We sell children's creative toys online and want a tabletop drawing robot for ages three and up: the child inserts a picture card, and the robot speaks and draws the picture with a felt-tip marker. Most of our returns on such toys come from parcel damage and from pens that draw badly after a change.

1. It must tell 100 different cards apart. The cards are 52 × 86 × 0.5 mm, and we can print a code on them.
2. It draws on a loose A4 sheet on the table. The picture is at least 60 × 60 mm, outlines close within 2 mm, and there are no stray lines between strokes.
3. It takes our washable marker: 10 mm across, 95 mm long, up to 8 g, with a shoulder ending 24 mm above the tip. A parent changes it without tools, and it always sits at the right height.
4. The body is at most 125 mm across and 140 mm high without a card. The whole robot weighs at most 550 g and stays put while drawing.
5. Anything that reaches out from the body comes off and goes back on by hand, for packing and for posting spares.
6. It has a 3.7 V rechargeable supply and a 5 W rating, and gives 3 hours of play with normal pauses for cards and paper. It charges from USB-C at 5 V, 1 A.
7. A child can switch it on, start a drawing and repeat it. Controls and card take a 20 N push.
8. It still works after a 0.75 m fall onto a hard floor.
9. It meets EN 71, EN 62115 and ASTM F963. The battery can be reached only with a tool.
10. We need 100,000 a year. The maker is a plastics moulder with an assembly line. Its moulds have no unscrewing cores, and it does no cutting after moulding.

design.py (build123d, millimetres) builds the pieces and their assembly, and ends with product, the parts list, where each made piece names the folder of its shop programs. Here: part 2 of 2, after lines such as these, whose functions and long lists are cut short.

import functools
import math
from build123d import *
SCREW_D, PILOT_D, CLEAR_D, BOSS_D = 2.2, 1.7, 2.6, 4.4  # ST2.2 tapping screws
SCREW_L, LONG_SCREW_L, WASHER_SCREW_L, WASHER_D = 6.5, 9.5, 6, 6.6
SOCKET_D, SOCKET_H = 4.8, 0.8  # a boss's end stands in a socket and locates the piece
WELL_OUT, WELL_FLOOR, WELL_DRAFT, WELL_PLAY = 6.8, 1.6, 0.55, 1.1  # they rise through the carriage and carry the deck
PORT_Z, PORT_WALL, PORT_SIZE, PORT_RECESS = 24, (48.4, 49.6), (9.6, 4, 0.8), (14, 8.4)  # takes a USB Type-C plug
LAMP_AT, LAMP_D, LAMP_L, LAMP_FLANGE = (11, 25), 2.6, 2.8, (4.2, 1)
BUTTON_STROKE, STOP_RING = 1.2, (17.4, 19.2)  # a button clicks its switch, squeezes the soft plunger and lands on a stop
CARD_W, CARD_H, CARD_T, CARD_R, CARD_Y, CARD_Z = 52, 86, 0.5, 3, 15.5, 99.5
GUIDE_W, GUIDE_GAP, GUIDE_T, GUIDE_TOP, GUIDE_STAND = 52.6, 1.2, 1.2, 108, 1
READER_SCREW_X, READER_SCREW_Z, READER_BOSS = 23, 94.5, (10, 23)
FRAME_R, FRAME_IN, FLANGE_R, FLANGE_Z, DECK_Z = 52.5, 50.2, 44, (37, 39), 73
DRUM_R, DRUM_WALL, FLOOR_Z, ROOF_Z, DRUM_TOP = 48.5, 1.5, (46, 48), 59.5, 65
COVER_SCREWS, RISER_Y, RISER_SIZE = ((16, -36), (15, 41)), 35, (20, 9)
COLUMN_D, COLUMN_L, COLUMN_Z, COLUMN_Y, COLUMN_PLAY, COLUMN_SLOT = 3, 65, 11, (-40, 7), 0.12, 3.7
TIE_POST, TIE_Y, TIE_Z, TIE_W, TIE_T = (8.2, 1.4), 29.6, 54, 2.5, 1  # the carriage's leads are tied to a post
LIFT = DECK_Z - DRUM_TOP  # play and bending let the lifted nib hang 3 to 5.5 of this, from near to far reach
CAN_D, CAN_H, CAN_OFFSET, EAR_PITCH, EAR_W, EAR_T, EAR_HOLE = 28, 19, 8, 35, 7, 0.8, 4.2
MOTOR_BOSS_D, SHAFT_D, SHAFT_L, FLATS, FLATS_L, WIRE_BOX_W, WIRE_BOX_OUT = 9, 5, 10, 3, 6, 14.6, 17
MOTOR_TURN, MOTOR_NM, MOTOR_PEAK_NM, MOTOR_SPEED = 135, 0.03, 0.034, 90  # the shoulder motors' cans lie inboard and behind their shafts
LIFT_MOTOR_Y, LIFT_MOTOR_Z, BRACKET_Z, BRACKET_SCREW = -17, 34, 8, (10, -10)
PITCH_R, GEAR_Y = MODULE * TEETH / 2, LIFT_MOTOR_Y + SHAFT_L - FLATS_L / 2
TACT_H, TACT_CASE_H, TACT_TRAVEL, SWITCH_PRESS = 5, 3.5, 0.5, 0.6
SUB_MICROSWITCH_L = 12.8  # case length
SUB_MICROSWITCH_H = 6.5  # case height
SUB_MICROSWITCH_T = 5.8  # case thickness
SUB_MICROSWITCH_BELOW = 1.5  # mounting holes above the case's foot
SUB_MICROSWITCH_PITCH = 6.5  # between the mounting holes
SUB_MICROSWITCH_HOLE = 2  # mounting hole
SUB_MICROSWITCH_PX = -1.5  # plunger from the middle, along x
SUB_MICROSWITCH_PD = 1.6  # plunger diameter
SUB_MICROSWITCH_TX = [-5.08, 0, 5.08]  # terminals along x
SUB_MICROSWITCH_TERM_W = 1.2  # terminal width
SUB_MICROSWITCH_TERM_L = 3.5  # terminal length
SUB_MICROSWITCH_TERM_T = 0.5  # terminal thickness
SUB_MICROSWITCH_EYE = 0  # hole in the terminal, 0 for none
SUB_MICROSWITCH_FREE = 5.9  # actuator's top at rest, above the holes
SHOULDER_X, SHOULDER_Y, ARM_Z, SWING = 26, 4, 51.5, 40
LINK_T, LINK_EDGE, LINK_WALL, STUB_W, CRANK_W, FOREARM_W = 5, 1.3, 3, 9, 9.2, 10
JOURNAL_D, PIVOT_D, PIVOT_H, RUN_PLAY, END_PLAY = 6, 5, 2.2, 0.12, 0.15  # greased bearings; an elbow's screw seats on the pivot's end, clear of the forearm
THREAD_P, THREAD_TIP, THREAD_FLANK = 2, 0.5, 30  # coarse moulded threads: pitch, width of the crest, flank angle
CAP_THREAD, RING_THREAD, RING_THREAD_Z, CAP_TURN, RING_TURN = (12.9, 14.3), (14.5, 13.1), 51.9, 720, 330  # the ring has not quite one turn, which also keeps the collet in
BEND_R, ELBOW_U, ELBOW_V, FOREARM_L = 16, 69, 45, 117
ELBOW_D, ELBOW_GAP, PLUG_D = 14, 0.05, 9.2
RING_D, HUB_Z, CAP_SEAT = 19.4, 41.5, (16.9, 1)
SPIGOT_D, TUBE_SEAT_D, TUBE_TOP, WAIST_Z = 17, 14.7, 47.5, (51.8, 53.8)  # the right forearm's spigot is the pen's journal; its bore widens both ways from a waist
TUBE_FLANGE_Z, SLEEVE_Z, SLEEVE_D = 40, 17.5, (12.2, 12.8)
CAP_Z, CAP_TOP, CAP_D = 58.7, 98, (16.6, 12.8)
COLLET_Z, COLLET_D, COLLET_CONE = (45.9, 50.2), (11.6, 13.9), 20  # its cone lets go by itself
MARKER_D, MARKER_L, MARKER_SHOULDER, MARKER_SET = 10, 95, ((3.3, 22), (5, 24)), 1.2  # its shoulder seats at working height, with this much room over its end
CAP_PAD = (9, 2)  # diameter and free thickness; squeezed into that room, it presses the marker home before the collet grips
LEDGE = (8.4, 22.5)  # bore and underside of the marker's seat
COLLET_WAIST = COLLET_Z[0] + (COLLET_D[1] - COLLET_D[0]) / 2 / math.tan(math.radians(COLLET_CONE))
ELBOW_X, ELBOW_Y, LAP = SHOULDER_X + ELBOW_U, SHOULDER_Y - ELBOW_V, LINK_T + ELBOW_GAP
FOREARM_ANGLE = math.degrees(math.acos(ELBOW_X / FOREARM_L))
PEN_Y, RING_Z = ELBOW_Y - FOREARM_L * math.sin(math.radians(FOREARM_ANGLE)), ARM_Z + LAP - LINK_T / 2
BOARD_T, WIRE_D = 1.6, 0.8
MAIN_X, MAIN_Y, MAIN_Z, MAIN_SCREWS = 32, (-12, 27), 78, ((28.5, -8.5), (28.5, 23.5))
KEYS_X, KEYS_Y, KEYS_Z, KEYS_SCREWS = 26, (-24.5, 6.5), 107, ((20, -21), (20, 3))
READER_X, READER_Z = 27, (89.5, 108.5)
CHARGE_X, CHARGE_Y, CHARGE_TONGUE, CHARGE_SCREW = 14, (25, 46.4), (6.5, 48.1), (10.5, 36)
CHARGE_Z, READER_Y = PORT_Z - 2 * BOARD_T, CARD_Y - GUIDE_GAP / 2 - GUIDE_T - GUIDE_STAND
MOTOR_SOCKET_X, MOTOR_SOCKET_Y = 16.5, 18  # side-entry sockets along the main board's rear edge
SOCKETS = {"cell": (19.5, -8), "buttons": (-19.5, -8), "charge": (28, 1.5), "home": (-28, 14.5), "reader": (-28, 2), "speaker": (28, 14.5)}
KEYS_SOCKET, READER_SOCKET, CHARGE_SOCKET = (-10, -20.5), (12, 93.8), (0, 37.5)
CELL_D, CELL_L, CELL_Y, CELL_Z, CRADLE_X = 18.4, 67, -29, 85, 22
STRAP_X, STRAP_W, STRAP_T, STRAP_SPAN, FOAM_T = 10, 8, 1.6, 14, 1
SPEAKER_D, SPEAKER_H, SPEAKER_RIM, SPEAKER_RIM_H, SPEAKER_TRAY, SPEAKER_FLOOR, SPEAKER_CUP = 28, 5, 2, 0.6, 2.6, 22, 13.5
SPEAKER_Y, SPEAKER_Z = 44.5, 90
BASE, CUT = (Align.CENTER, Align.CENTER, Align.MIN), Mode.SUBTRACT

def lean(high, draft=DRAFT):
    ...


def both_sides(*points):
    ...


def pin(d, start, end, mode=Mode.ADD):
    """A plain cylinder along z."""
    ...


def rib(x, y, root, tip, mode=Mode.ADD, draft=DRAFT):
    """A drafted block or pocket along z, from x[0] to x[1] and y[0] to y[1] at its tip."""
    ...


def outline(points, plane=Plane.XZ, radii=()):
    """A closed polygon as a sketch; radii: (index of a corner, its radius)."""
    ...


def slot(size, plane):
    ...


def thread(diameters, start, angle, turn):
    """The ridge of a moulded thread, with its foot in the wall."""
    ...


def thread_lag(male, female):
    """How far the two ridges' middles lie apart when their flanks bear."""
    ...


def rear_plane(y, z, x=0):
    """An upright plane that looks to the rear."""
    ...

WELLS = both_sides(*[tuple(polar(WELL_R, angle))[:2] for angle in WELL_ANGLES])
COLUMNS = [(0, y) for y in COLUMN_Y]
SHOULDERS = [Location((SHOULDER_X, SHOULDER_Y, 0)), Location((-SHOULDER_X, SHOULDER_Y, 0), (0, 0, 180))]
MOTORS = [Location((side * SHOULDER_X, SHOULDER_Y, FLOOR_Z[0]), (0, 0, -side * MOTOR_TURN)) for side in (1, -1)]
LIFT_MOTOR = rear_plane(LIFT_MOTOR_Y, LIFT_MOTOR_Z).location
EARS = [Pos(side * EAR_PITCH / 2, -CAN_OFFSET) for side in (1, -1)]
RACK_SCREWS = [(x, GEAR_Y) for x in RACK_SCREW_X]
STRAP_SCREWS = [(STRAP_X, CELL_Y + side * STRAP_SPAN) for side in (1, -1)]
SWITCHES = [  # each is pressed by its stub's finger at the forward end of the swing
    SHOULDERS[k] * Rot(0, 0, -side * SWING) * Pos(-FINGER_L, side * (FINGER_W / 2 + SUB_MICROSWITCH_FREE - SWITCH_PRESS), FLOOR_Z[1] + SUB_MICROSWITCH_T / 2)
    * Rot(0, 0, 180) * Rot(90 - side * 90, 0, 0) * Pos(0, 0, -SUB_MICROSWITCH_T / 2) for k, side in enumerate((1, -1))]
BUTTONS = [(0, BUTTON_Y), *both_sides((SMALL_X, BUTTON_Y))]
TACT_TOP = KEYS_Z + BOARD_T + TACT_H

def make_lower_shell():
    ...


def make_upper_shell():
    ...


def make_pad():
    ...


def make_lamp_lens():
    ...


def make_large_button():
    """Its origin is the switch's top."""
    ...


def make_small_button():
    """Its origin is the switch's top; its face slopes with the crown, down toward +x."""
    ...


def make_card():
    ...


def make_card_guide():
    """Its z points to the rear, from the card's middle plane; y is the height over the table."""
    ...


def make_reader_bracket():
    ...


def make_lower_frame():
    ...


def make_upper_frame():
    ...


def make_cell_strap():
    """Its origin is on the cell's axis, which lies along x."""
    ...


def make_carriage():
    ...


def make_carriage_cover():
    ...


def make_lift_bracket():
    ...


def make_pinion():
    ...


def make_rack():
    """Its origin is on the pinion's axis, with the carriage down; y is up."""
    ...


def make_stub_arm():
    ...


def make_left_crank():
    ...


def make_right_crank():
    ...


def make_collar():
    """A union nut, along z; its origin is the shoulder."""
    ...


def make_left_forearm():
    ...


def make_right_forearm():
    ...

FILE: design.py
def make_elbow_plug():
    """Its origin is its face, which a flat platen sets flush. It is hollow over the screw's head, and its rim leaves room for the gate's vestige."""
    r, deep = PLUG_D / 2, LINK_T - PIVOT_H + END_PLAY - 0.4
    with BuildPart() as plug:
        revolve(outline([(0, 0), (r, 0), (r - 0.05, -deep), (r - 1.05, -deep), (r - 1.1, -1.1), (0, -1.1)]), Axis.Z)
    return plug.part


# Pen holder: each piece has its origin at the pen's tip

def make_pen_tube():
    """Its plug is cemented into the right forearm's spigot, up to the flange that carries the left forearm's hub."""
    r, bore_r, plug = RING_D / 2, MARKER_D / 2 + 0.15, TUBE_SEAT_D / 2 - 0.03
    tip, (neck, barrel) = plug - lean(TUBE_TOP - HUB_Z), MARKER_SHOULDER
    cone = lambda z: (COLLET_D[0] / 2 + (z - COLLET_Z[0]) * math.tan(math.radians(COLLET_CONE)), z)
    seat = lambda u: (u, neck[1] + (u - neck[0]) * (barrel[1] - neck[1]) / (barrel[0] - neck[0]))
    outside = [(SLEEVE_D[0] / 2, SLEEVE_Z), (SLEEVE_D[1] / 2, TUBE_FLANGE_Z), (r - 0.1, TUBE_FLANGE_Z), (r - 0.05, HUB_Z)]
    inside = [(plug, HUB_Z), (tip, TUBE_TOP - 0.3), (tip - 0.3, TUBE_TOP), cone(TUBE_TOP), cone(COLLET_Z[0] - 1.2), seat(bore_r), seat(LEDGE[0] / 2),
              (LEDGE[0] / 2, LEDGE[1]), (bore_r - 0.1, LEDGE[1]), (bore_r, SLEEVE_Z)]
    with BuildPart() as tube:
        revolve(outline(outside + inside, radii=[(0, 0.9), (2, 0.6)]), Axis.Z)
    return tube.part


def make_pen_collet():
    (low, top), (small, large), grip = COLLET_Z, COLLET_D, MARKER_D / 2 - 0.02
    with BuildPart() as collet:
        revolve(outline([(grip, low), (small / 2, low), (large / 2, COLLET_WAIST), (large / 2 - 0.05, top), (grip + 0.4, top), (grip, top - 0.6)]), Axis.Z)
        rib((0, large), (-0.5, 0.5), top, low, CUT, 3)  # the slit lets it close, but not so far as to pass the ring's thread
    return collet.part


def make_pen_cap():
    """Its nose drives the collet into the cone, and with it the marker onto its seat."""
    root, mouth, roof = CAP_THREAD[0] / 2, COLLET_Z[1], MARKER_L + MARKER_SET
    spigot = [(root - 0.1, mouth), (root, mouth + 0.2), (root, CAP_Z)]
    outside = [(CAP_D[0] / 2, CAP_Z), (CAP_D[1] / 2, CAP_TOP - 0.7), (CAP_D[1] / 2 - 0.7, CAP_TOP), (0, CAP_TOP)]
    inside = [(0, roof), (MARKER_D / 2 + 0.08, roof), (MARKER_D / 2 + 0.08 + lean(roof - mouth, 0.55), mouth)]
    with BuildPart() as cap:
        revolve(outline(spigot + outside + inside, radii=[(4, 0.5), (5, 0.5)]), Axis.Z)
        add(thread(CAP_THREAD, RING_THREAD_Z - thread_lag(CAP_THREAD, RING_THREAD) + THREAD_P / 4, 90, CAP_TURN))
    return cap.part


# Boards

def board(corners, holes):
    with BuildPart() as part:
        extrude(outline(corners, Plane.XY, [(k, 1) for k in range(len(corners))]), BOARD_T)
        with Locations(*holes):
            pin(CLEAR_D, 0, BOARD_T, CUT)
    return part.part


def oblong(half, span):
    return [(-half, span[0]), (half, span[0]), (half, span[1]), (-half, span[1])]


def make_main_board():
    return board(oblong(MAIN_X, MAIN_Y), both_sides(*MAIN_SCREWS))


def make_button_board():
    return board(oblong(KEYS_X, KEYS_Y), both_sides(*KEYS_SCREWS))


def make_reader_board():
    return board(oblong(READER_X, READER_Z), both_sides((READER_SCREW_X, READER_SCREW_Z)))


def make_charge_board():
    (x, y), shoulder = CHARGE_TONGUE, CHARGE_Y[1]
    right = [(CHARGE_X, CHARGE_Y[0]), (CHARGE_X, shoulder), (x + 3, shoulder), (x, y)]
    return board([*right, *[(-u, v) for u, v in right[::-1]]], both_sides(CHARGE_SCREW))


# Bought parts

def make_stepper():
    with BuildPart() as motor:
        with Locations((0, -CAN_OFFSET)):
            pin(CAN_D, -CAN_H, 0)
        fillet(motor.edges().group_by(Axis.Z)[0], 0.8)
        extrude(slot((EAR_PITCH + EAR_W, EAR_W), Plane((0, -CAN_OFFSET, -EAR_T))), EAR_T)
        pin(MOTOR_BOSS_D, 0, 1.5)
        with Locations(*EARS):
            pin(EAR_HOLE, -EAR_T, 0, CUT)
        pin(SHAFT_D + 0.1, -6, 6, CUT)  # the shaft's bearing
    return motor.part


def make_stepper_wire_cover():
    with BuildPart() as cover:
        with Locations((0, -CAN_OFFSET - WIRE_BOX_OUT, 1 - CAN_H)):
            Box(WIRE_BOX_W, WIRE_BOX_OUT, CAN_H - 2.5, align=(Align.CENTER, Align.MIN, Align.MIN))
        fillet(cover.edges().filter_by(Axis.Z), 1)
        with Locations((0, -CAN_OFFSET)):
            pin(CAN_D, -CAN_H, 0, CUT)
    return cover.part


def make_stepper_shaft():
    with BuildPart() as shaft:
        pin(SHAFT_D, -5.5, SHAFT_L)
        with Locations(*[(0, side * (FLATS + SHAFT_D) / 2, SHAFT_L - FLATS_L) for side in (1, -1)]):
            Box(SHAFT_D, SHAFT_D, FLATS_L, align=BASE, mode=CUT)
    return shaft.part


def make_sub_microswitch_case():
    top = SUB_MICROSWITCH_H - SUB_MICROSWITCH_BELOW
    with BuildPart() as case:
        with Locations((0, top - SUB_MICROSWITCH_H / 2, SUB_MICROSWITCH_T / 2)):
            Box(SUB_MICROSWITCH_L, SUB_MICROSWITCH_H, SUB_MICROSWITCH_T)
        chamfer(case.edges().filter_by(Axis.Z), 0.4)
        with Locations((-SUB_MICROSWITCH_PITCH / 2, 0, SUB_MICROSWITCH_T / 2), (SUB_MICROSWITCH_PITCH / 2, 0, SUB_MICROSWITCH_T / 2)):
            Cylinder(SUB_MICROSWITCH_HOLE / 2, SUB_MICROSWITCH_T, mode=Mode.SUBTRACT)
        with Locations(Location((SUB_MICROSWITCH_PX, top - 1, SUB_MICROSWITCH_T / 2), (90, 0, 0))):
            Cylinder(SUB_MICROSWITCH_PD / 2 + 0.05, 2.4, mode=Mode.SUBTRACT)  # the plunger's guide
        with BuildSketch(Plane.XY.offset(SUB_MICROSWITCH_T - 1.2)):
            with Locations((0, top - SUB_MICROSWITCH_H / 2)):
                Rectangle(SUB_MICROSWITCH_L, SUB_MICROSWITCH_H)
                Rectangle(SUB_MICROSWITCH_L - 0.4, SUB_MICROSWITCH_H - 0.4, mode=Mode.SUBTRACT)
        extrude(amount=0.15, mode=Mode.SUBTRACT)  # joint of case and cover
    return case.part


def make_sub_microswitch_plunger():
    foot = SUB_MICROSWITCH_H - SUB_MICROSWITCH_BELOW - 1.2
    with BuildPart() as plunger:
        with Locations(Location((SUB_MICROSWITCH_PX, (SUB_MICROSWITCH_FREE + foot) / 2, SUB_MICROSWITCH_T / 2), (90, 0, 0))):
            Cylinder(SUB_MICROSWITCH_PD / 2, SUB_MICROSWITCH_FREE - foot)
        fillet(plunger.edges().group_by(Axis.Y)[-1], SUB_MICROSWITCH_PD / 5)
    return plunger.part


def make_sub_microswitch_terminals():
    with BuildPart() as tabs:
        with Locations(*[(x, -SUB_MICROSWITCH_BELOW - SUB_MICROSWITCH_TERM_L / 2, SUB_MICROSWITCH_T / 2) for x in SUB_MICROSWITCH_TX]):
            Box(SUB_MICROSWITCH_TERM_T, SUB_MICROSWITCH_TERM_L, SUB_MICROSWITCH_TERM_W)
        if SUB_MICROSWITCH_EYE:
            with Locations(*[Location((x, -SUB_MICROSWITCH_BELOW - SUB_MICROSWITCH_TERM_L + 2.2, SUB_MICROSWITCH_T / 2), (0, 90, 0)) for x in SUB_MICROSWITCH_TX]):
                Cylinder(SUB_MICROSWITCH_EYE / 2, 2, mode=Mode.SUBTRACT)
    return tabs.part


def make_tactile_switch():
    leg = [(2.7, 1), (2.7, 1.3), (3.7, 1.3), (3.7, 0.3), (4.5, 0.3), (4.5, 0), (3.4, 0), (3.4, 1)]
    with BuildPart() as body:
        Box(6, 6, TACT_CASE_H, align=BASE)
        pin(3.7, 1.3, TACT_CASE_H, CUT)
        for y in (-2.25, 2.25):
            for side in (1, -1):
                extrude(outline([(side * x, z) for x, z in leg], Plane.XZ.offset(y)), 0.35, both=True)
    return body.part


def make_tactile_switch_button():
    with BuildPart() as button:
        pin(3.5, 2.7, TACT_H)
        chamfer(button.edges().sort_by(Axis.Z)[-1], 0.15)
    return button.part


def make_speaker_basket():
    a, b, g, r = SPEAKER_D / 2 - SPEAKER_RIM - 0.8, SPEAKER_FLOOR / 2, -SPEAKER_RIM_H, SPEAKER_D / 2
    with BuildPart() as basket:
        revolve(outline([(0, -SPEAKER_TRAY), (b, -SPEAKER_TRAY), (a, g), (r, g), (r, g - 0.5), (a + 0.5, g - 0.5), (b + 0.4, -SPEAKER_TRAY - 0.5), (0, -SPEAKER_TRAY - 0.5)]), Axis.Z)
        with PolarLocations((SPEAKER_CUP + SPEAKER_FLOOR) / 4, 6):
            pin(2.2, -SPEAKER_H, 0, CUT)
        pin(SPEAKER_CUP, -SPEAKER_H, -SPEAKER_TRAY)  # the magnet in its cup
        fillet(basket.edges().group_by(Axis.Z)[0], 0.5)
    return basket.part


def make_speaker_cone():
    a, g, c, low = SPEAKER_D / 2 - SPEAKER_RIM - 0.02, -SPEAKER_RIM_H, SPEAKER_CUP * 0.36, 0.6 - SPEAKER_TRAY
    under = [(a, g), (a - 2.4, g), (c, low), (c / 2, low + 0.9), (0, low + 1.2)]
    with BuildPart() as cone:
        revolve(outline(under + [(r, z + 0.25) for r, z in under[::-1]]), Axis.Z)
    return cone.part


def make_speaker_gasket():
    with BuildPart() as gasket:
        pin(SPEAKER_D, -SPEAKER_RIM_H, 0)
        pin(SPEAKER_D - 2 * SPEAKER_RIM, -SPEAKER_RIM_H, 0, CUT)
    return gasket.part


def make_speaker_terminals():
    with BuildPart() as terminals:
        with Locations((0, -(SPEAKER_FLOOR + SPEAKER_CUP) / 4, -SPEAKER_TRAY - 1.1)):
            Box(5.1, 3.6, 0.6, align=BASE)
    return terminals.part


def make_cell():
    with BuildPart() as cell:
        Cylinder(CELL_D / 2, CELL_L)
        fillet(cell.edges().filter_by(GeomType.CIRCLE), 0.8)
    return cell.part


def make_foam_tape():
    """As it is squeezed between the cell and its strap."""
    with BuildPart() as tape:
        with Locations(Rot(0, 90, 0) * Rot(0, 0, 135)):
            Cylinder(CELL_D / 2 + FOAM_T, STRAP_W - 1, arc_size=90, align=(Align.MIN, Align.MIN, Align.CENTER))
            Cylinder(CELL_D / 2, STRAP_W, mode=CUT)
    return tape.part


def make_cap_pad():
    """As it is squeezed between the marker's end and the cap's roof; its origin is at the pen's tip."""
    with BuildPart() as disc:
        pin(CAP_PAD[0], MARKER_L, MARKER_L + MARKER_SET)
    return disc.part


def make_cable_tie():
    """As it is drawn tight round its post and two rows of wires; its origin is on the post's axis."""
    wide, deep = TIE_POST[0] + 2 * lean(ROOF_Z - TIE_Z), TIE_POST[1] + 2 * lean(ROOF_Z - TIE_Z)
    with BuildPart() as tie:
        with BuildSketch(), Locations((0, WIRE_D)):
            RectangleRounded(wide + 2 * TIE_T, deep + 2 * WIRE_D + 2 * TIE_T, deep / 2 + TIE_T)
            RectangleRounded(wide, deep + 2 * WIRE_D, deep / 2, mode=CUT)
        extrude(amount=TIE_W / 2, both=True)
        with Locations((0, -deep / 2 - TIE_T / 2)):
            Box(4.5, 3.5, 4.5, align=(Align.CENTER, Align.MAX, Align.CENTER))  # its lock
    return tie.part


def make_marker():
    r = MARKER_D / 2
    with BuildPart() as marker:
        revolve(outline([(0, 6), (2, 6), (2.2, 11.5), (3.1, 13), *MARKER_SHOULDER, (r, MARKER_L), (0, MARKER_L)], radii=[(6, 1)]), Axis.Z)
    return marker.part


def make_marker_nib():
    with BuildPart() as nib:
        with BuildSketch(Plane.XZ):
            with BuildLine():
                Polyline((0.35, 0), (0, 0), (0, 6), (1.55, 6))
                RadiusArc((1.55, 6), (0.35, 0), 18)
            make_face()
        revolve(axis=Axis.Z)
    return nib.part


def make_column():
    with BuildPart() as column:
        pin(COLUMN_D, 0, COLUMN_L)
        chamfer(column.edges().filter_by(GeomType.CIRCLE), 0.3)
    return column.part


def screw(length, head):
    r = SCREW_D / 2
    with BuildPart() as part:
        revolve(outline([(0, -length), (0.2, -length), (r, 0.8 * SCREW_D - length), (r, 0), *head, (0, head[-1][1])]), Axis.Z)
        for angle in (0, 90):  # cross recess
            with Locations(Location((0, 0, head[-1][1]), (0, 0, angle))):
                Box(2, 0.5, 1.6, mode=CUT)
    return part.part


def make_screw():
    return screw(SCREW_L, [(2.1, 0), (2.1, 1), (1.4, 1.8)])


def make_long_screw():
    return screw(LONG_SCREW_L, [(2.1, 0), (2.1, 1), (1.4, 1.8)])


def make_washer_head_screw():
    return screw(WASHER_SCREW_L, [(WASHER_D / 2, 0), (WASHER_D / 2, 0.5), (2.1, 0.5), (1.4, 1.6)])


def downward(places, z):
    return [Pos(x, y, z) for x, y in places]


def upward(places, z):
    return [Location((x, y, z), (180, 0, 0)) for x, y in places]


def shoulder_angles(x, y):
    """The two shoulders' angles, to the rear from the pose as drawn, that put the pen at x, y."""
    crank_l, out = math.hypot(ELBOW_U, ELBOW_V), {}
    for name, side in (("left shoulder", 1), ("right shoulder", -1)):
        u, v = side * x - SHOULDER_X, y - SHOULDER_Y
        far = math.hypot(u, v)
        spread = math.acos((far ** 2 + crank_l ** 2 - FOREARM_L ** 2) / (2 * far * crank_l))
        out[name] = round(math.degrees(math.atan2(v, u) + spread + math.atan2(ELBOW_V, ELBOW_U)), 1)
    return out


if __name__ == "__main__":
    stepper, wire_cover, shaft = make_stepper(), make_stepper_wire_cover(), make_stepper_shaft()
    home_switch, plunger, terminals = make_sub_microswitch_case(), make_sub_microswitch_plunger(), make_sub_microswitch_terminals()
    tact, tact_button = make_tactile_switch(), make_tactile_switch_button()
    column, small_button, stub, collar, plug = make_column(), make_small_button(), make_stub_arm(), make_collar(), make_elbow_plug()
    short, long, washer_head = make_screw(), make_long_screw(), make_washer_head_screw()
    arms = [shoulder * Pos(0, 0, ARM_Z) for shoulder in SHOULDERS]
    elbows, pen = both_sides((ELBOW_X, ELBOW_Y)), Pos(0, PEN_Y)
    pivot_end, lap_face = LINK_T / 2 + PIVOT_H, LAP + LINK_T / 2
    speaker = rear_plane(SPEAKER_Y, SPEAKER_Z).location * Rot(0, 0, 180)
    reader_back = rear_plane(READER_Y - BOARD_T, 0).location
    assembly = Compound(children=[
        make_lower_shell(),  # Lower shell-1
        make_upper_shell(),  # Upper shell-1
        make_pad(),  # Pad-1
        make_lower_frame(),  # Lower frame-1
        make_upper_frame(),  # Upper frame-1
        *[place * column for place in downward(COLUMNS, COLUMN_Z)],  # Guide column
        make_lift_bracket(),  # Lift bracket-1
        *[place * stepper for place in (*MOTORS, LIFT_MOTOR)],  # Stepper motor
        *[place * wire_cover for place in (*MOTORS, LIFT_MOTOR)],  # Stepper wire cover
        *[place * shaft for place in (*[shoulder * Pos(0, 0, FLOOR_Z[0]) for shoulder in SHOULDERS], LIFT_MOTOR)],  # Stepper shaft
        LIFT_MOTOR * Pos(0, 0, SHAFT_L - FLATS_L) * make_pinion(),  # Pinion-1
        Location((0, GEAR_Y, LIFT_MOTOR_Z), (90, 0, 0)) * make_rack(),  # Rack-1
        make_carriage(),  # Carriage-1
        make_carriage_cover(),  # Carriage cover-1
        Pos(0, TIE_Y, TIE_Z) * make_cable_tie(),  # Cable tie-1
        *[place * home_switch for place in SWITCHES],  # Home switch
        *[place * plunger for place in SWITCHES],  # Home switch plunger
        *[place * terminals for place in SWITCHES],  # Home switch terminals
        *[arm * stub for arm in arms],  # Stub arm
        *[arm * Rot(0, 90, 0) * collar for arm in arms],  # Collar
        arms[0] * make_left_crank(),  # Left crank-1
        arms[1] * make_right_crank(),  # Right crank-1
        Location((*elbows[0], ARM_Z - LAP), (0, 0, 180 + FOREARM_ANGLE)) * make_left_forearm(),  # Left forearm-1
        Location((*elbows[1], ARM_Z + LAP), (0, 0, -FOREARM_ANGLE)) * make_right_forearm(),  # Right forearm-1
        *[place * plug for place in upward(elbows[:1], ARM_Z - lap_face) + downward(elbows[1:], ARM_Z + lap_face)],  # Elbow plug
        pen * make_pen_tube(),  # Pen tube-1
        pen * make_pen_collet(),  # Pen collet-1
        pen * Rot(0, 0, -FOREARM_ANGLE) * make_pen_cap(),  # Pen cap-1
        pen * make_cap_pad(),  # Cap pad-1
        pen * make_marker(),  # Marker-1
        pen * make_marker_nib(),  # Marker nib-1
        Pos(*BUTTONS[0], TACT_TOP) * make_large_button(),  # Large button-1
        *[Location((*at, TACT_TOP), (0, 0, 180 * k)) * small_button for k, at in enumerate(BUTTONS[1:])],  # Small button
        Pos(0, 0, KEYS_Z) * make_button_board(),  # Button board-1
        *[place * Rot(0, 0, 90) * tact for place in downward(BUTTONS, KEYS_Z + BOARD_T)],  # Tactile switch
        *[place * tact_button for place in downward(BUTTONS, KEYS_Z + BOARD_T)],  # Tactile switch button
        make_reader_bracket(),  # Reader bracket-1
        rear_plane(CARD_Y, 0).location * make_card_guide(),  # Card guide-1
        reader_back * make_reader_board(),  # Reader board-1
        rear_plane(CARD_Y - CARD_T / 2, CARD_Z + CARD_H / 2).location * make_card(),  # Card-1
        Pos(0, 0, MAIN_Z) * make_main_board(),  # Main board-1
        Pos(0, 0, CHARGE_Z) * make_charge_board(),  # Charge board-1
        rear_plane(PORT_WALL[0] - 0.07, LAMP_AT[1], LAMP_AT[0]).location * make_lamp_lens(),  # Lamp lens-1
        Location((0, CELL_Y, CELL_Z), (0, 90, 0)) * make_cell(),  # Cell-1
        Pos(STRAP_X, CELL_Y, CELL_Z) * make_foam_tape(),  # Foam tape-1
        Pos(STRAP_X, CELL_Y, CELL_Z) * make_cell_strap(),  # Cell strap-1
        speaker * make_speaker_basket(),  # Speaker basket-1
        speaker * make_speaker_cone(),  # Speaker cone-1
        speaker * make_speaker_gasket(),  # Speaker gasket-1
        speaker * make_speaker_terminals(),  # Speaker terminals-1
        *[place * long for place in upward(WELLS, DECK_Z - WELL_FLOOR)],  # Long screw
        *[place * short for place in downward(both_sides(CHARGE_SCREW), CHARGE_Z + BOARD_T)],  # Screw
        *[place * short for place in downward(both_sides(BRACKET_SCREW), BRACKET_Z + SOCKET_H + 1.6)],  # Screw
        *[place * short for place in upward(RACK_SCREWS, FLOOR_Z[0] - SOCKET_H - 1.6)],  # Screw
        *[place * short for place in downward(both_sides(*COVER_SCREWS), ROOF_Z + DRUM_WALL + SOCKET_H)],  # Screw
        *[place * short for place in downward(both_sides(*MAIN_SCREWS), MAIN_Z + BOARD_T)],  # Screw
        *[place * short for place in downward(STRAP_SCREWS, CELL_Z + STRAP_T)],  # Screw
        *[place * short for place in upward(both_sides(*KEYS_SCREWS), KEYS_Z)],  # Screw
        *[place * short for place in upward(both_sides(READER_BOSS), GUIDE_TOP - 2.4)],  # Screw
        *[reader_back * place * long for place in upward(both_sides((READER_SCREW_X, READER_SCREW_Z)), 0)],  # Long screw
        *[motor * ear * Location((0, 0, -EAR_T), (180, 0, 0)) * washer_head for motor in (*MOTORS, LIFT_MOTOR) for ear in EARS],  # Washer-head screw
        *[place * washer_head for place in upward(elbows[:1], ARM_Z - pivot_end) + downward(elbows[1:], ARM_Z + pivot_end)],  # Washer-head screw
    ])

    def copies(name, *numbers):
        return [f"{name}-{n}" for n in numbers]

    def moulded(name, finish, material="ABS", **more):
        return {name: {"folder": name.lower().replace(" ", "_"), "material": material, "finish": finish, **more}}

    def bought(names, what):
        return {name: {"bought": what, "material": material, "finish": finish, "grams": grams} for name, material, finish, grams in names}

    def hinge(name, on, moves, at, axis=(0, 0, 1), **more):
        return {"name": name, "type": "hinge", "on": on, "moves": moves, "at": list(at), "axis": list(axis), **more}

    def slide(name, on, moves, at, axis, travel, **more):
        return {"name": name, "type": "slide", "on": on, "moves": moves, "at": list(at), "axis": list(axis), "range": [0, travel], **more}

    def put(names, way=None, travel=0):
        return {"put": names, "from": list(way), "travel": travel} if way else {"put": names}

    def screwed(name, at, way, turns, travel):
        return {"put": [name], "path": [list(Vector(way) * turns * THREAD_P), list(Vector(way) * travel)], "lead": THREAD_P, "at": list(at)}

    def lead(colours, across, *points):
        """A lead's wires, side by side along one way."""
        rows, across, along = [], Vector(across), Vector(points[0][2]).normalized()
        for body, at, way, *row in points:
            before, along = along, Vector(way).normalized()
            across = (across - (before + along) * across.dot(along) / (1 + before.dot(along))).normalized()
            if row:  # in a plug they lie along its row of contacts
                across = Vector(*row) * math.copysign(1, across.dot(Vector(*row)))
            rows.append((body, Vector(at), across * WIRE_D, way))
        middle = (len(colours.split()) - 1) / 2
        return [{"d": WIRE_D, "finish": f"{colour} plastic", "through": [[body, list(at + step * (k - middle)), list(way)] for body, at, step, way in rows]}
                for k, colour in enumerate(colours.split())]

    def motor_parts(n):
        return [f"Stepper {part}-{n}" for part in ("motor", "wire cover", "shaft")]

    def motor_exit(motor):
        return tuple((motor * Pos(0, -CAN_OFFSET - WIRE_BOX_OUT, 4 - CAN_H)).position)

    def socket(name):
        x, y = SOCKETS[name]
        return "frame", (x, y, MAIN_Z + BOARD_T + 3), DOWN, LEFT if y < 0 else REAR

    def service_loop(side):
        """A stepper lead's spare length, behind the main board, and its socket."""
        x = side * MOTOR_SOCKET_X
        return [("frame", (0.8 * x, 38, 100), (side * 0.2, 0, 1)), ("frame", (0.9 * x, 34, 104), FRONT, LEFT), ("frame", (x, 30, 100), DOWN), ("frame", (x, 30, 88), DOWN),
                ("frame", (x, MOTOR_SOCKET_Y + 3.5, MAIN_Z + BOARD_T + 3), FRONT, LEFT)]

    def switch_terminal(n, terminal):
        return tuple((SWITCHES[n - 1] * Pos(SUB_MICROSWITCH_TX[terminal], -SUB_MICROSWITCH_BELOW - SUB_MICROSWITCH_TERM_L, SUB_MICROSWITCH_T / 2)).position)

    def switch_tail(n, terminal, k):
        """The way of the k-th wire from a home switch's terminal to the foot of the tie."""
        side, y = 3 - 2 * n, 28.6 - terminal
        return [["carriage", list(switch_terminal(n, terminal)), [side * 0.3, 1, 0]], ["carriage", [side * (21 - 2 * terminal), y, 51], [-side, 0.1, 0]],
                ["carriage", [side * 5.5 + (k - 1) * WIRE_D, y + 5, 49.4], [-side, 0.1, 0]]]

    UP, DOWN, FRONT, REAR, LEFT, RIGHT = (0, 0, 1), (0, 0, -1), (0, -1, 0), (0, 1, 0), (1, 0, 0), (-1, 0, 0)
    MINT, ORANGE, WHITE = "#84e8bb plastic", "#f2682f plastic", "#ecebef plastic"

    SIDES = (("left", 1, 1), ("right", -1, 2))
    KEYS = (("draw", "Large button-1"), ("repeat", "Small button-1"), ("power", "Small button-2"))
    MOTOR_WIRES, TIED_Y = "red orange yellow pink blue", TIE_Y + (TIE_POST[1] + WIRE_D) / 2 + 0.1
    COMMON, NO = 0, 1  # a home switch's terminals
    SPEAKER = [f"Speaker {part}-1" for part in ("basket", "cone", "gasket", "terminals")]
    HOUSE = [(-28, -108), (28, -108), (28, -140), (0, -166), (-28, -140), (-28, -108)]  # the figure that it draws

    product = {
        "name": "Children's card-reading drawing robot toy",
        "yearly": 100000,
        "pieces": {
            **moulded("Lower shell", MINT), **moulded("Upper shell", MINT),
            **moulded("Lower frame", ORANGE), **moulded("Upper frame", ORANGE),
            **moulded("Carriage", WHITE), **moulded("Carriage cover", WHITE), **moulded("Lift bracket", WHITE), **moulded("Cell strap", WHITE),
            **moulded("Rack", "white plastic", "acetal (POM)"), **moulded("Pinion", "white plastic", "acetal (POM)"),
            **moulded("Stub arm", MINT), **moulded("Collar", ORANGE, "PP"),
            **moulded("Left crank", MINT), **moulded("Right crank", MINT), **moulded("Left forearm", MINT), **moulded("Right forearm", MINT),
            **moulded("Elbow plug", ORANGE), **moulded("Pen tube", MINT), **moulded("Pen cap", MINT),
            **moulded("Pen collet", "white plastic", "acetal (POM)", flexible=True),
            **moulded("Large button", ORANGE), **moulded("Small button", ORANGE),
            **moulded("Card guide", "black plastic"), **moulded("Reader bracket", "black plastic"), **moulded("Lamp lens", "clear", "PC"),
            "Pad": {"folder": "pad", "material": "rubber", "finish": "black rubber"},
            "Card": {"folder": "card", "material": "card", "finish": "#d9f3f1 card"},
            **{f"{name} board": {"folder": f"{name.lower()}_board", "material": "FR4", "finish": "green"} for name in ("Main", "Button", "Reader", "Charge")},
            **bought([("Stepper motor", "zinc steel", "zinc steel", 38), ("Stepper wire cover", "abs", "blue plastic", 1), ("Stepper shaft", "steel", "steel", 2)],
                     "small geared stepper 5 V, 1:64, can 28 mm, shaft 5 mm"),
            **bought([("Home switch", "pbt", "black plastic", 0.45), ("Home switch plunger", "pbt", "red plastic", 0.01), ("Home switch terminals", "brass", "silver-plated", 0.066)],
                     "subminiature microswitch 12.8 x 6.5 x 5.8, 1 A 125 V, PCB, operating force 0.75 N at most"),
            **bought([("Tactile switch", "pa6", "black plastic", 0.25), ("Tactile switch button", "silicone", "grey plastic", 0.03)],
                     f"soft tactile switch 6 x 6 x 5, surface mount, silicone plunger, 3.5 N, clicks at {TACT_TRAVEL} mm, stroke 1.4 mm"),
            **bought([("Speaker basket", "zinc steel", "zinc steel", 5.2), ("Speaker cone", "polyester film", "black", 0.16), ("Speaker gasket", "grey board", "grey", 0.08),
                      ("Speaker terminals", "epoxy board with solder pads", "green", 0.03)], "small loudspeaker 28 x 5, 8 ohm, 0.5 W"),
            **bought([("Cell", "lithium-ion cell in a PVC sleeve", "blue plastic", 42)], "lithium-ion battery 18650, 3.7 V, 1.8 Ah, with protection board, thermistor and three leads"),
            **bought([("Foam tape", "foam", "black foam", 0.02)], "self-adhesive EVA foam tape 7 x 1.5"),
            **bought([("Cap pad", "foam", "black foam", 0.04)], f"self-adhesive silicone sponge disc {CAP_PAD[0]} x {CAP_PAD[1]}, 4 N or more when squeezed to {MARKER_SET}"),
            **bought([("Cable tie", "pa6", "white plastic", 0.15)], "nylon cable tie 2.5 x 100"),
            **bought([("Marker", "PP", "white plastic", 5.4), ("Marker nib", "polyester fibre", "black", 0.05)], f"washable fibre-tip marker {MARKER_D} x {MARKER_L}"),
            **bought([("Guide column", "steel", "steel", 3.6)], f"ground steel shaft {COLUMN_D} x {COLUMN_L}, h8, chamfered"),
            "Screw": {"bought": f"TAPPING {SCREW_D}x{SCREW_L}"},
            "Long screw": {"bought": f"TAPPING {SCREW_D}x{LONG_SCREW_L}"},
            "Washer-head screw": {"bought": "washer-head tapping screw ST2.2 x 6, head 6.6, cross recess", "material": "zinc steel", "finish": "zinc steel", "grams": 0.35,
                                  "threads": [{"male": True, "d": SCREW_D, "pitch": -0.8, "from": [0, 0, 0], "to": [0, 0, -WASHER_SCREW_L]}]},
        },
        "bodies": {  # the collars and the pen cap unscrew by hand; they stand here as tightened, fast with their links
            "frame": ["Lower shell-1"],
            "carriage": ["Carriage-1", "Carriage cover-1", "Rack-1", "Cable tie-1", *motor_parts(1)[:2], *motor_parts(2)[:2], *copies("Home switch", 1, 2), *copies("Home switch terminals", 1, 2),
                         *copies("Screw", *range(5, 11)), *copies("Washer-head screw", 1, 2, 3, 4)],
            "pinion": ["Stepper shaft-3", "Pinion-1"],
            **{f"{arm} crank": [f"Stepper shaft-{n}", f"Stub arm-{n}", f"Collar-{n}", f"{arm.title()} crank-1", f"Washer-head screw-{6 + n}"] for arm, side, n in SIDES},
            "left forearm": ["Left forearm-1", "Elbow plug-1"],
            "right forearm": ["Right forearm-1", "Elbow plug-2", "Pen tube-1", "Pen collet-1", "Pen cap-1", "Cap pad-1", "Marker-1", "Marker nib-1"],
            **{f"{arm} plunger": [f"Home switch plunger-{n}"] for arm, side, n in SIDES},
            **{f"{key} key": [button, f"Tactile switch button-{k + 1}"] for k, (key, button) in enumerate(KEYS)},
            "card": ["Card-1"],
        },
        "joins": [
            ["Pad-1", "Lower shell-1", "glue"], ["Lamp lens-1", "Lower shell-1", "glue"], ["Pinion-1", "Stepper shaft-3", "press"],
            ["Speaker basket-1", "Upper frame-1", "glue"], ["Foam tape-1", "Cell strap-1", "glue"], ["Cap pad-1", "Pen cap-1", "glue"], ["Cable tie-1", "Carriage-1", "tie"],
            ["Pen tube-1", "Right forearm-1", "glue"], ["Pen collet-1", "Marker-1", "clamp"],
            *[join for arm, side, n in SIDES for join in (
                [f"Guide column-{n}", "Lower shell-1", "press"], [f"Stub arm-{n}", f"Stepper shaft-{n}", "press"],
                [f"Collar-{n}", f"{arm.title()} crank-1", "snap"], [f"Elbow plug-{n}", f"{arm.title()} forearm-1", "glue"])],
            *[join for k, (key, button) in enumerate(KEYS) for join in (
                [f"Tactile switch-{k + 1}", "Button board-1", "solder"], [button, f"Tactile switch button-{k + 1}", "rests"])],
        ],
        "joints": [  # the controller keeps the pen 78 or more ahead of the body's axis: with both shoulders far back, the forearms would meet the shell
            slide("lift", "frame", "carriage", (*COLUMNS[1], FLOOR_Z[0]), UP, LIFT),
            hinge("lift pinion", "frame", "pinion", (0, GEAR_Y, LIFT_MOTOR_Z), FRONT),
            *[joint for arm, side, n in SIDES for joint in (
                hinge(f"{arm} shoulder", "carriage", f"{arm} crank", (side * SHOULDER_X, SHOULDER_Y, ARM_Z), (0, 0, side), range=[-SWING, SWING]),
                hinge(f"{arm} elbow", f"{arm} crank", f"{arm} forearm", (side * ELBOW_X, ELBOW_Y, ARM_Z - side * LAP / 2), (0, 0, side)),
                slide(f"{arm} home", "carriage", f"{arm} plunger", (SWITCHES[n - 1] * Pos(SUB_MICROSWITCH_PX, SUB_MICROSWITCH_FREE, SUB_MICROSWITCH_T / 2)).position, -SWITCHES[n - 1].y_axis.direction, 0.7))],
            *[slide(f"{key} button", "frame", f"{key} key", (*BUTTONS[k], TACT_TOP), DOWN, BUTTON_STROKE) for k, (key, button) in enumerate(KEYS)],
            slide("card", "frame", "card", (0, CARD_Y, CARD_Z), UP, 30, comes_out=True),
        ],
        "loops": [{"between": ["left forearm", "right forearm"], "at": [0, PEN_Y, RING_Z], "axis": list(UP)}],
        "couples": [{"follows": "lift pinion", "drive": "lift", "ratio": math.degrees(1 / PITCH_R), "between": ["Pinion-1", "Rack-1"]}],
        "followers": [{"joint": f"{arm} home", "between": [f"Home switch plunger-{n}", f"Stub arm-{n}"], "toward": -1} for arm, side, n in SIDES],
        "stops": [{"joint": "lift", "at": 0, "between": ["Carriage-1", "Lower frame-1"]}, {"joint": "lift", "at": LIFT, "between": ["Carriage cover-1", "Upper frame-1"]},
                  {"joint": "card", "at": 0, "between": ["Card-1", "Card guide-1"]},
                  *[{"joint": f"{key} button", "at": BUTTON_STROKE, "between": [button, stop]} for (key, button), stop in zip(KEYS, ("Button board-1", *copies("Tactile switch", 2, 3)))]],
        "drives": [  # torques are those at low speed; the controller takes up the gear trains' backlash at each reversal
            {"joint": "lift", "by": ["Stepper motor-3", "Stepper shaft-3"], "rated": round(1000 * MOTOR_NM / PITCH_R, 1), "peak": round(1000 * MOTOR_PEAK_NM / PITCH_R, 1),
             "speed": round(math.radians(MOTOR_SPEED) * PITCH_R)},
            *[{"joint": f"{arm} shoulder", "by": [f"Stepper motor-{n}", f"Stepper shaft-{n}"], "rated": MOTOR_NM, "peak": MOTOR_PEAK_NM, "speed": MOTOR_SPEED} for arm, side, n in SIDES],
        ],
        "tools": [{"on": "Marker nib-1", "at": [0, PEN_Y, 0], "payload_kg": 0.008}],
        # Rails: USB-C 5 V 1 A feeds the charger only. Cell 3.7 V, fused at 2 A, feeds the amplifier (0.3 A), the step-up converter and the regulator.
        # 5 V 0.6 A from the converter feeds the three steppers (0.2 A each); the controller shuts it down in sleep and on charge. 3.3 V 0.1 A feeds controller, flash and reader.
        # Left, lift and right stepper: a Darlington array each, five-wire leads to J1, J2, J3. Cell and thermistor: J4. Charge board: J5.
        # Every lead ends in a keyed JST plug: XH for the steppers, PH for cell and charger, GH for the rest.
        # The leads from below are threaded through the deck and plugged in from above while the head is off; their loops are the slack for that and for the lift.
        # The button and reader leads are plugged into their boards first, and reach the main board with the head held 70 above its seat; their spare length lies in a loop.
        # Home switches: two inputs and a ground that is linked from switch to switch, J6. Buttons: three inputs, J7. Card sensors: multiplexer to the ADC, J8. Speaker: amplifier, J9. There is no stop button, brake or fan.
        "cables": [
            *[wire for arm, side, n in SIDES for wire in lead(
                MOTOR_WIRES, MOTORS[n - 1].x_axis.direction, ("carriage", motor_exit(MOTORS[n - 1]), (-side * 0.5, 0.8, 0.3)), ("carriage", (side * 2.2, 31.4, 45), UP, LEFT),
                ("carriage", (side * 2.5 * WIRE_D, TIED_Y, TIE_Z), UP), ("frame", (side * 5.5, 33.5, 73), (side * 0.25, 0.1, 1)), *service_loop(side))],
            *lead(MOTOR_WIRES, LEFT, ("frame", motor_exit(LIFT_MOTOR), (0.15, 0.8, -0.6)), ("frame", (3.5, -18, 5.2), (0.15, 1, 0)), ("frame", (5.8, 7, 5.6), (0, 1, 0.15)),
                  ("frame", (1, 21.5, 21), (-0.2, 0.3, 1)), ("frame", (0, 34, 40), (0, 0.4, 1)), ("frame", (0, 36, 72), UP), *service_loop(0)),
            *lead("red black white yellow", LEFT, ("frame", (*CHARGE_SOCKET, CHARGE_Z + BOARD_T + 3), UP), ("frame", (5, 37.5, 73), (0.15, 0, 1)), ("frame", (12, 39, 80), (1, 0.25, 0.5)),
                  ("frame", (24, 41.2, 84), (1, -0.25, 0.2)), ("frame", (33, 29, 91), (0.3, -1, 0.5)), ("frame", (34, 14, 98), FRONT), ("frame", (30, 4, 94), (-0.3, -0.6, -1)), socket("charge")),
            *[{**wire, "through": switch_tail(n, terminal, k) + wire["through"]} for k, (wire, n, terminal) in enumerate(zip(lead(
                "green black white", LEFT, ("carriage", (0, TIED_Y + WIRE_D, TIE_Z), UP), ("carriage", (-1.5, 33.2, 61), (-0.3, 0.3, 1)), ("frame", (-5.2, 37.5, 73), (-0.2, 0.1, 1)),
                ("frame", (-12, 39, 80), (-1, 0.25, 0.5)), ("frame", (-24, 41.2, 84), (-1, -0.25, 0.1)), ("frame", (-36, 29, 84), (-0.3, -1, 0.2)), ("frame", (-33, 18, 90), (0.7, -0.7, 0)),
                socket("home")), (2, 2, 1), (NO, COMMON, NO)))],
            *lead("black", LEFT, ("carriage", switch_terminal(1, COMMON), (0.3, 1, -0.2)), ("carriage", (22, 27, 48.6), RIGHT), ("carriage", (0, 26, 48.6), RIGHT),
                  ("carriage", (-22, 27, 48.6), RIGHT), ("carriage", switch_terminal(2, COMMON), (0.3, -1, 0.2))),
            *lead("red black white grey blue", LEFT, ("frame", (KEYS_SOCKET[0], KEYS_SOCKET[1] - 1.5, KEYS_Z + BOARD_T + 2), FRONT), ("frame", (-10, -30.5, 105.5), DOWN),
                  ("frame", (-8, -24, 100.5), (0.4, 1, 0)), ("frame", (6, -17, 101), LEFT), ("frame", (21, -16, 101), LEFT), ("frame", (29, -8, 101), REAR), ("frame", (21, 0, 101), RIGHT),
                  ("frame", (-4, 1, 99), (-1, 0, -0.15)), ("frame", (-17, -5, 93), (-0.5, -0.6, -0.8)), socket("buttons")),
            *lead("red black white grey blue yellow green", LEFT, ("frame", (-READER_SOCKET[0], READER_Y + 3, READER_SOCKET[1]), REAR), ("frame", (-21.5, 27, 95), RIGHT),
                  ("frame", (-35, 22, 97), (-1, -0.8, 0)), ("frame", (-43, 4, 97), (-0.1, -1, 0)), ("frame", (-42, -9, 98), (0.2, -1, 0.1)), ("frame", (-35, -15.5, 99.5), LEFT),
                  ("frame", (-28, -8, 100), REAR), ("frame", (-28, 0.5, 94), (0, 0.5, -1)), socket("reader")),
            *lead("red black", LEFT, ("frame", tuple((speaker * Pos(0, -(SPEAKER_FLOOR + SPEAKER_CUP) / 4, -SPEAKER_TRAY - 1.1)).position), (1, -0.6, 0)),
                  ("frame", (9, 39.6, 98), (1, 0, -0.2)), ("frame", (18, 35, 94), (0.5, -1, -0.3)), ("frame", (22, 29, 91.5), (0.8, -1, -0.2)), ("frame", (28, 20, 90), (0.1, -1, -0.15)), socket("speaker")),
            *lead("red black white", REAR, ("frame", (CELL_L / 2, CELL_Y - 1, CELL_Z + 4), (0.7, 0, 0.7)), ("frame", (33, -28.5, 98), (-0.8, 0.4, 0.4)),
                  ("frame", (26, -19, 96), (-0.5, 1, -0.3)), ("frame", (20.5, -10, 92), (-0.3, 0.6, -0.8)), socket("cell")),
        ],
        "order": [
            put(["Lower shell-1"]),
            put(copies("Guide column", 1, 2), UP, 70),
            put(["Lamp lens-1"], FRONT, 10),
            {"put": ["Charge board-1"], "path": [[0, -2, 0], [0, 0, 60]]},
            put(copies("Screw", 1, 2), UP, 60),
            {"group": "lift unit", "steps": [put(["Lift bracket-1"]), put(motor_parts(3), FRONT, 20), put(copies("Washer-head screw", 5, 6), FRONT, 30), put(["Pinion-1"], REAR, 15)]},
            put(["@lift unit"], UP, 70),
            put(copies("Screw", 3, 4), UP, 70),
            put(["Lower frame-1"], UP, 45),
            {"group": "carriage unit", "steps": [
                put(["Carriage-1"]), put(motor_parts(1), DOWN, 25), put(motor_parts(2), DOWN, 25), put(copies("Washer-head screw", 1, 2, 3, 4), DOWN, 30),
                put(["Rack-1"], DOWN, 20), put(copies("Screw", 5, 6), DOWN, 30),
                *[put([f"Home switch{part}-{n}" for part in ("", " plunger", " terminals")], UP, 20) for n in (1, 2)],
                {"put": ["Cable tie-1"], "in_place": "tied"},
                put(["Stub arm-1"], UP, 20), put(["Stub arm-2"], UP, 20), put(["Carriage cover-1"], UP, 20), put(copies("Screw", 7, 8, 9, 10), UP, 20)]},
            put(["@carriage unit"], UP, 60),  # down the columns; for the last 21 the lift motor is run from the line's test plug and winds the rack in
            {"group": "strap", "steps": [put(["Cell strap-1"]), put(["Foam tape-1"], DOWN, 15)]},
            {"group": "deck", "steps": [
                put(["Upper frame-1"]), put(["Main board-1"], UP, 30), put(copies("Screw", 11, 12, 13, 14), UP, 30),
                put(["Cell-1"], UP, 30), put(["@strap"], UP, 20), put(copies("Screw", 15, 16), UP, 25), put(SPEAKER, UP, 30)]},
            put(["@deck"], UP, 30),  # the five leads from below come up through its slot; they, the speaker and the cell are plugged in from above
            {"group": "keys", "steps": [put(["Button board-1"]), *[put([f"Tactile switch-{n}", f"Tactile switch button-{n}"], UP, 10) for n in (1, 2, 3)]]},
            {"group": "reader", "steps": [put(["Reader bracket-1"]), put(["Card guide-1"], FRONT, 10), put(["Reader board-1"], FRONT, 10), put(copies("Long screw", 5, 6), FRONT, 15)]},
            {"group": "head", "steps": [
                put(["Upper shell-1"]), put([button for key, button in KEYS], DOWN, 75), put(["@keys"], DOWN, 65), put(copies("Screw", 17, 18, 19, 20), DOWN, 65),
                put(["@reader"], DOWN, 60), put(copies("Screw", 21, 22), DOWN, 60)]},
            put(["@head"], UP, 80),  # its two leads are plugged in before it is lowered
            put(copies("Long screw", 1, 2, 3, 4), DOWN, 85),
            put(["Pad-1"], DOWN, 10),
            # Both arms, their collars and the pen holder are built aside as one unit, which is coupled on with its elbows giving way; here each goes on by itself
            *[screwed(f"Collar-{n}", (0, SHOULDER_Y, ARM_Z), (side, 0, 0), 2.5, 10) for arm, side, n in SIDES],
            {"group": "left arm", "steps": [put(["Left crank-1"]), put(["Left forearm-1"], DOWN, 15), put(["Washer-head screw-7"], DOWN, 15), put(["Elbow plug-1"], DOWN, 10)]},
            put(["@left arm"], LEFT, 15),
            put(["Right crank-1"], RIGHT, 15),
            put(["Right forearm-1"], UP, 20),
            put(["Washer-head screw-8"], UP, 15),
            put(["Elbow plug-2"], UP, 10),
            {"group": "sleeve", "steps": [put(["Pen tube-1"]), put(["Pen collet-1"], UP, 10)]},
            put(["@sleeve"], DOWN, 15),
            put(["Marker-1", "Marker nib-1"], UP, 65),
            {"group": "cap", "steps": [put(["Pen cap-1"]), put(["Cap pad-1"], DOWN, 50)]},
            screwed("@cap", (0, PEN_Y, 0), UP, 2, 46),
            put(["Card-1"], UP, 30),
        ],
        "show": [
            {"move": {"lift": LIFT, "card": 25}, "seconds": 0.9},
            {"move": {"card": 0, **shoulder_angles(*HOUSE[0])}, "seconds": 0.6},
            {"move": {"draw button": TACT_TRAVEL}, "seconds": 0.1},
            {"move": {"draw button": 0, "lift": 0}, "seconds": 0.9},
            *[{"move": shoulder_angles(a[0] + (b[0] - a[0]) * part, a[1] + (b[1] - a[1]) * part), "seconds": 0.35, "steady": True} for a, b in zip(HOUSE, HOUSE[1:]) for part in (0.5, 1)],
            {"move": {"lift": LIFT}, "seconds": 0.9},
            {"move": shoulder_angles(0, PEN_Y), "seconds": 0.4},
        ],
        "spec": {"grams": 420, "volts": 3.7, "watts": 5, "run_hours": 3},
    }
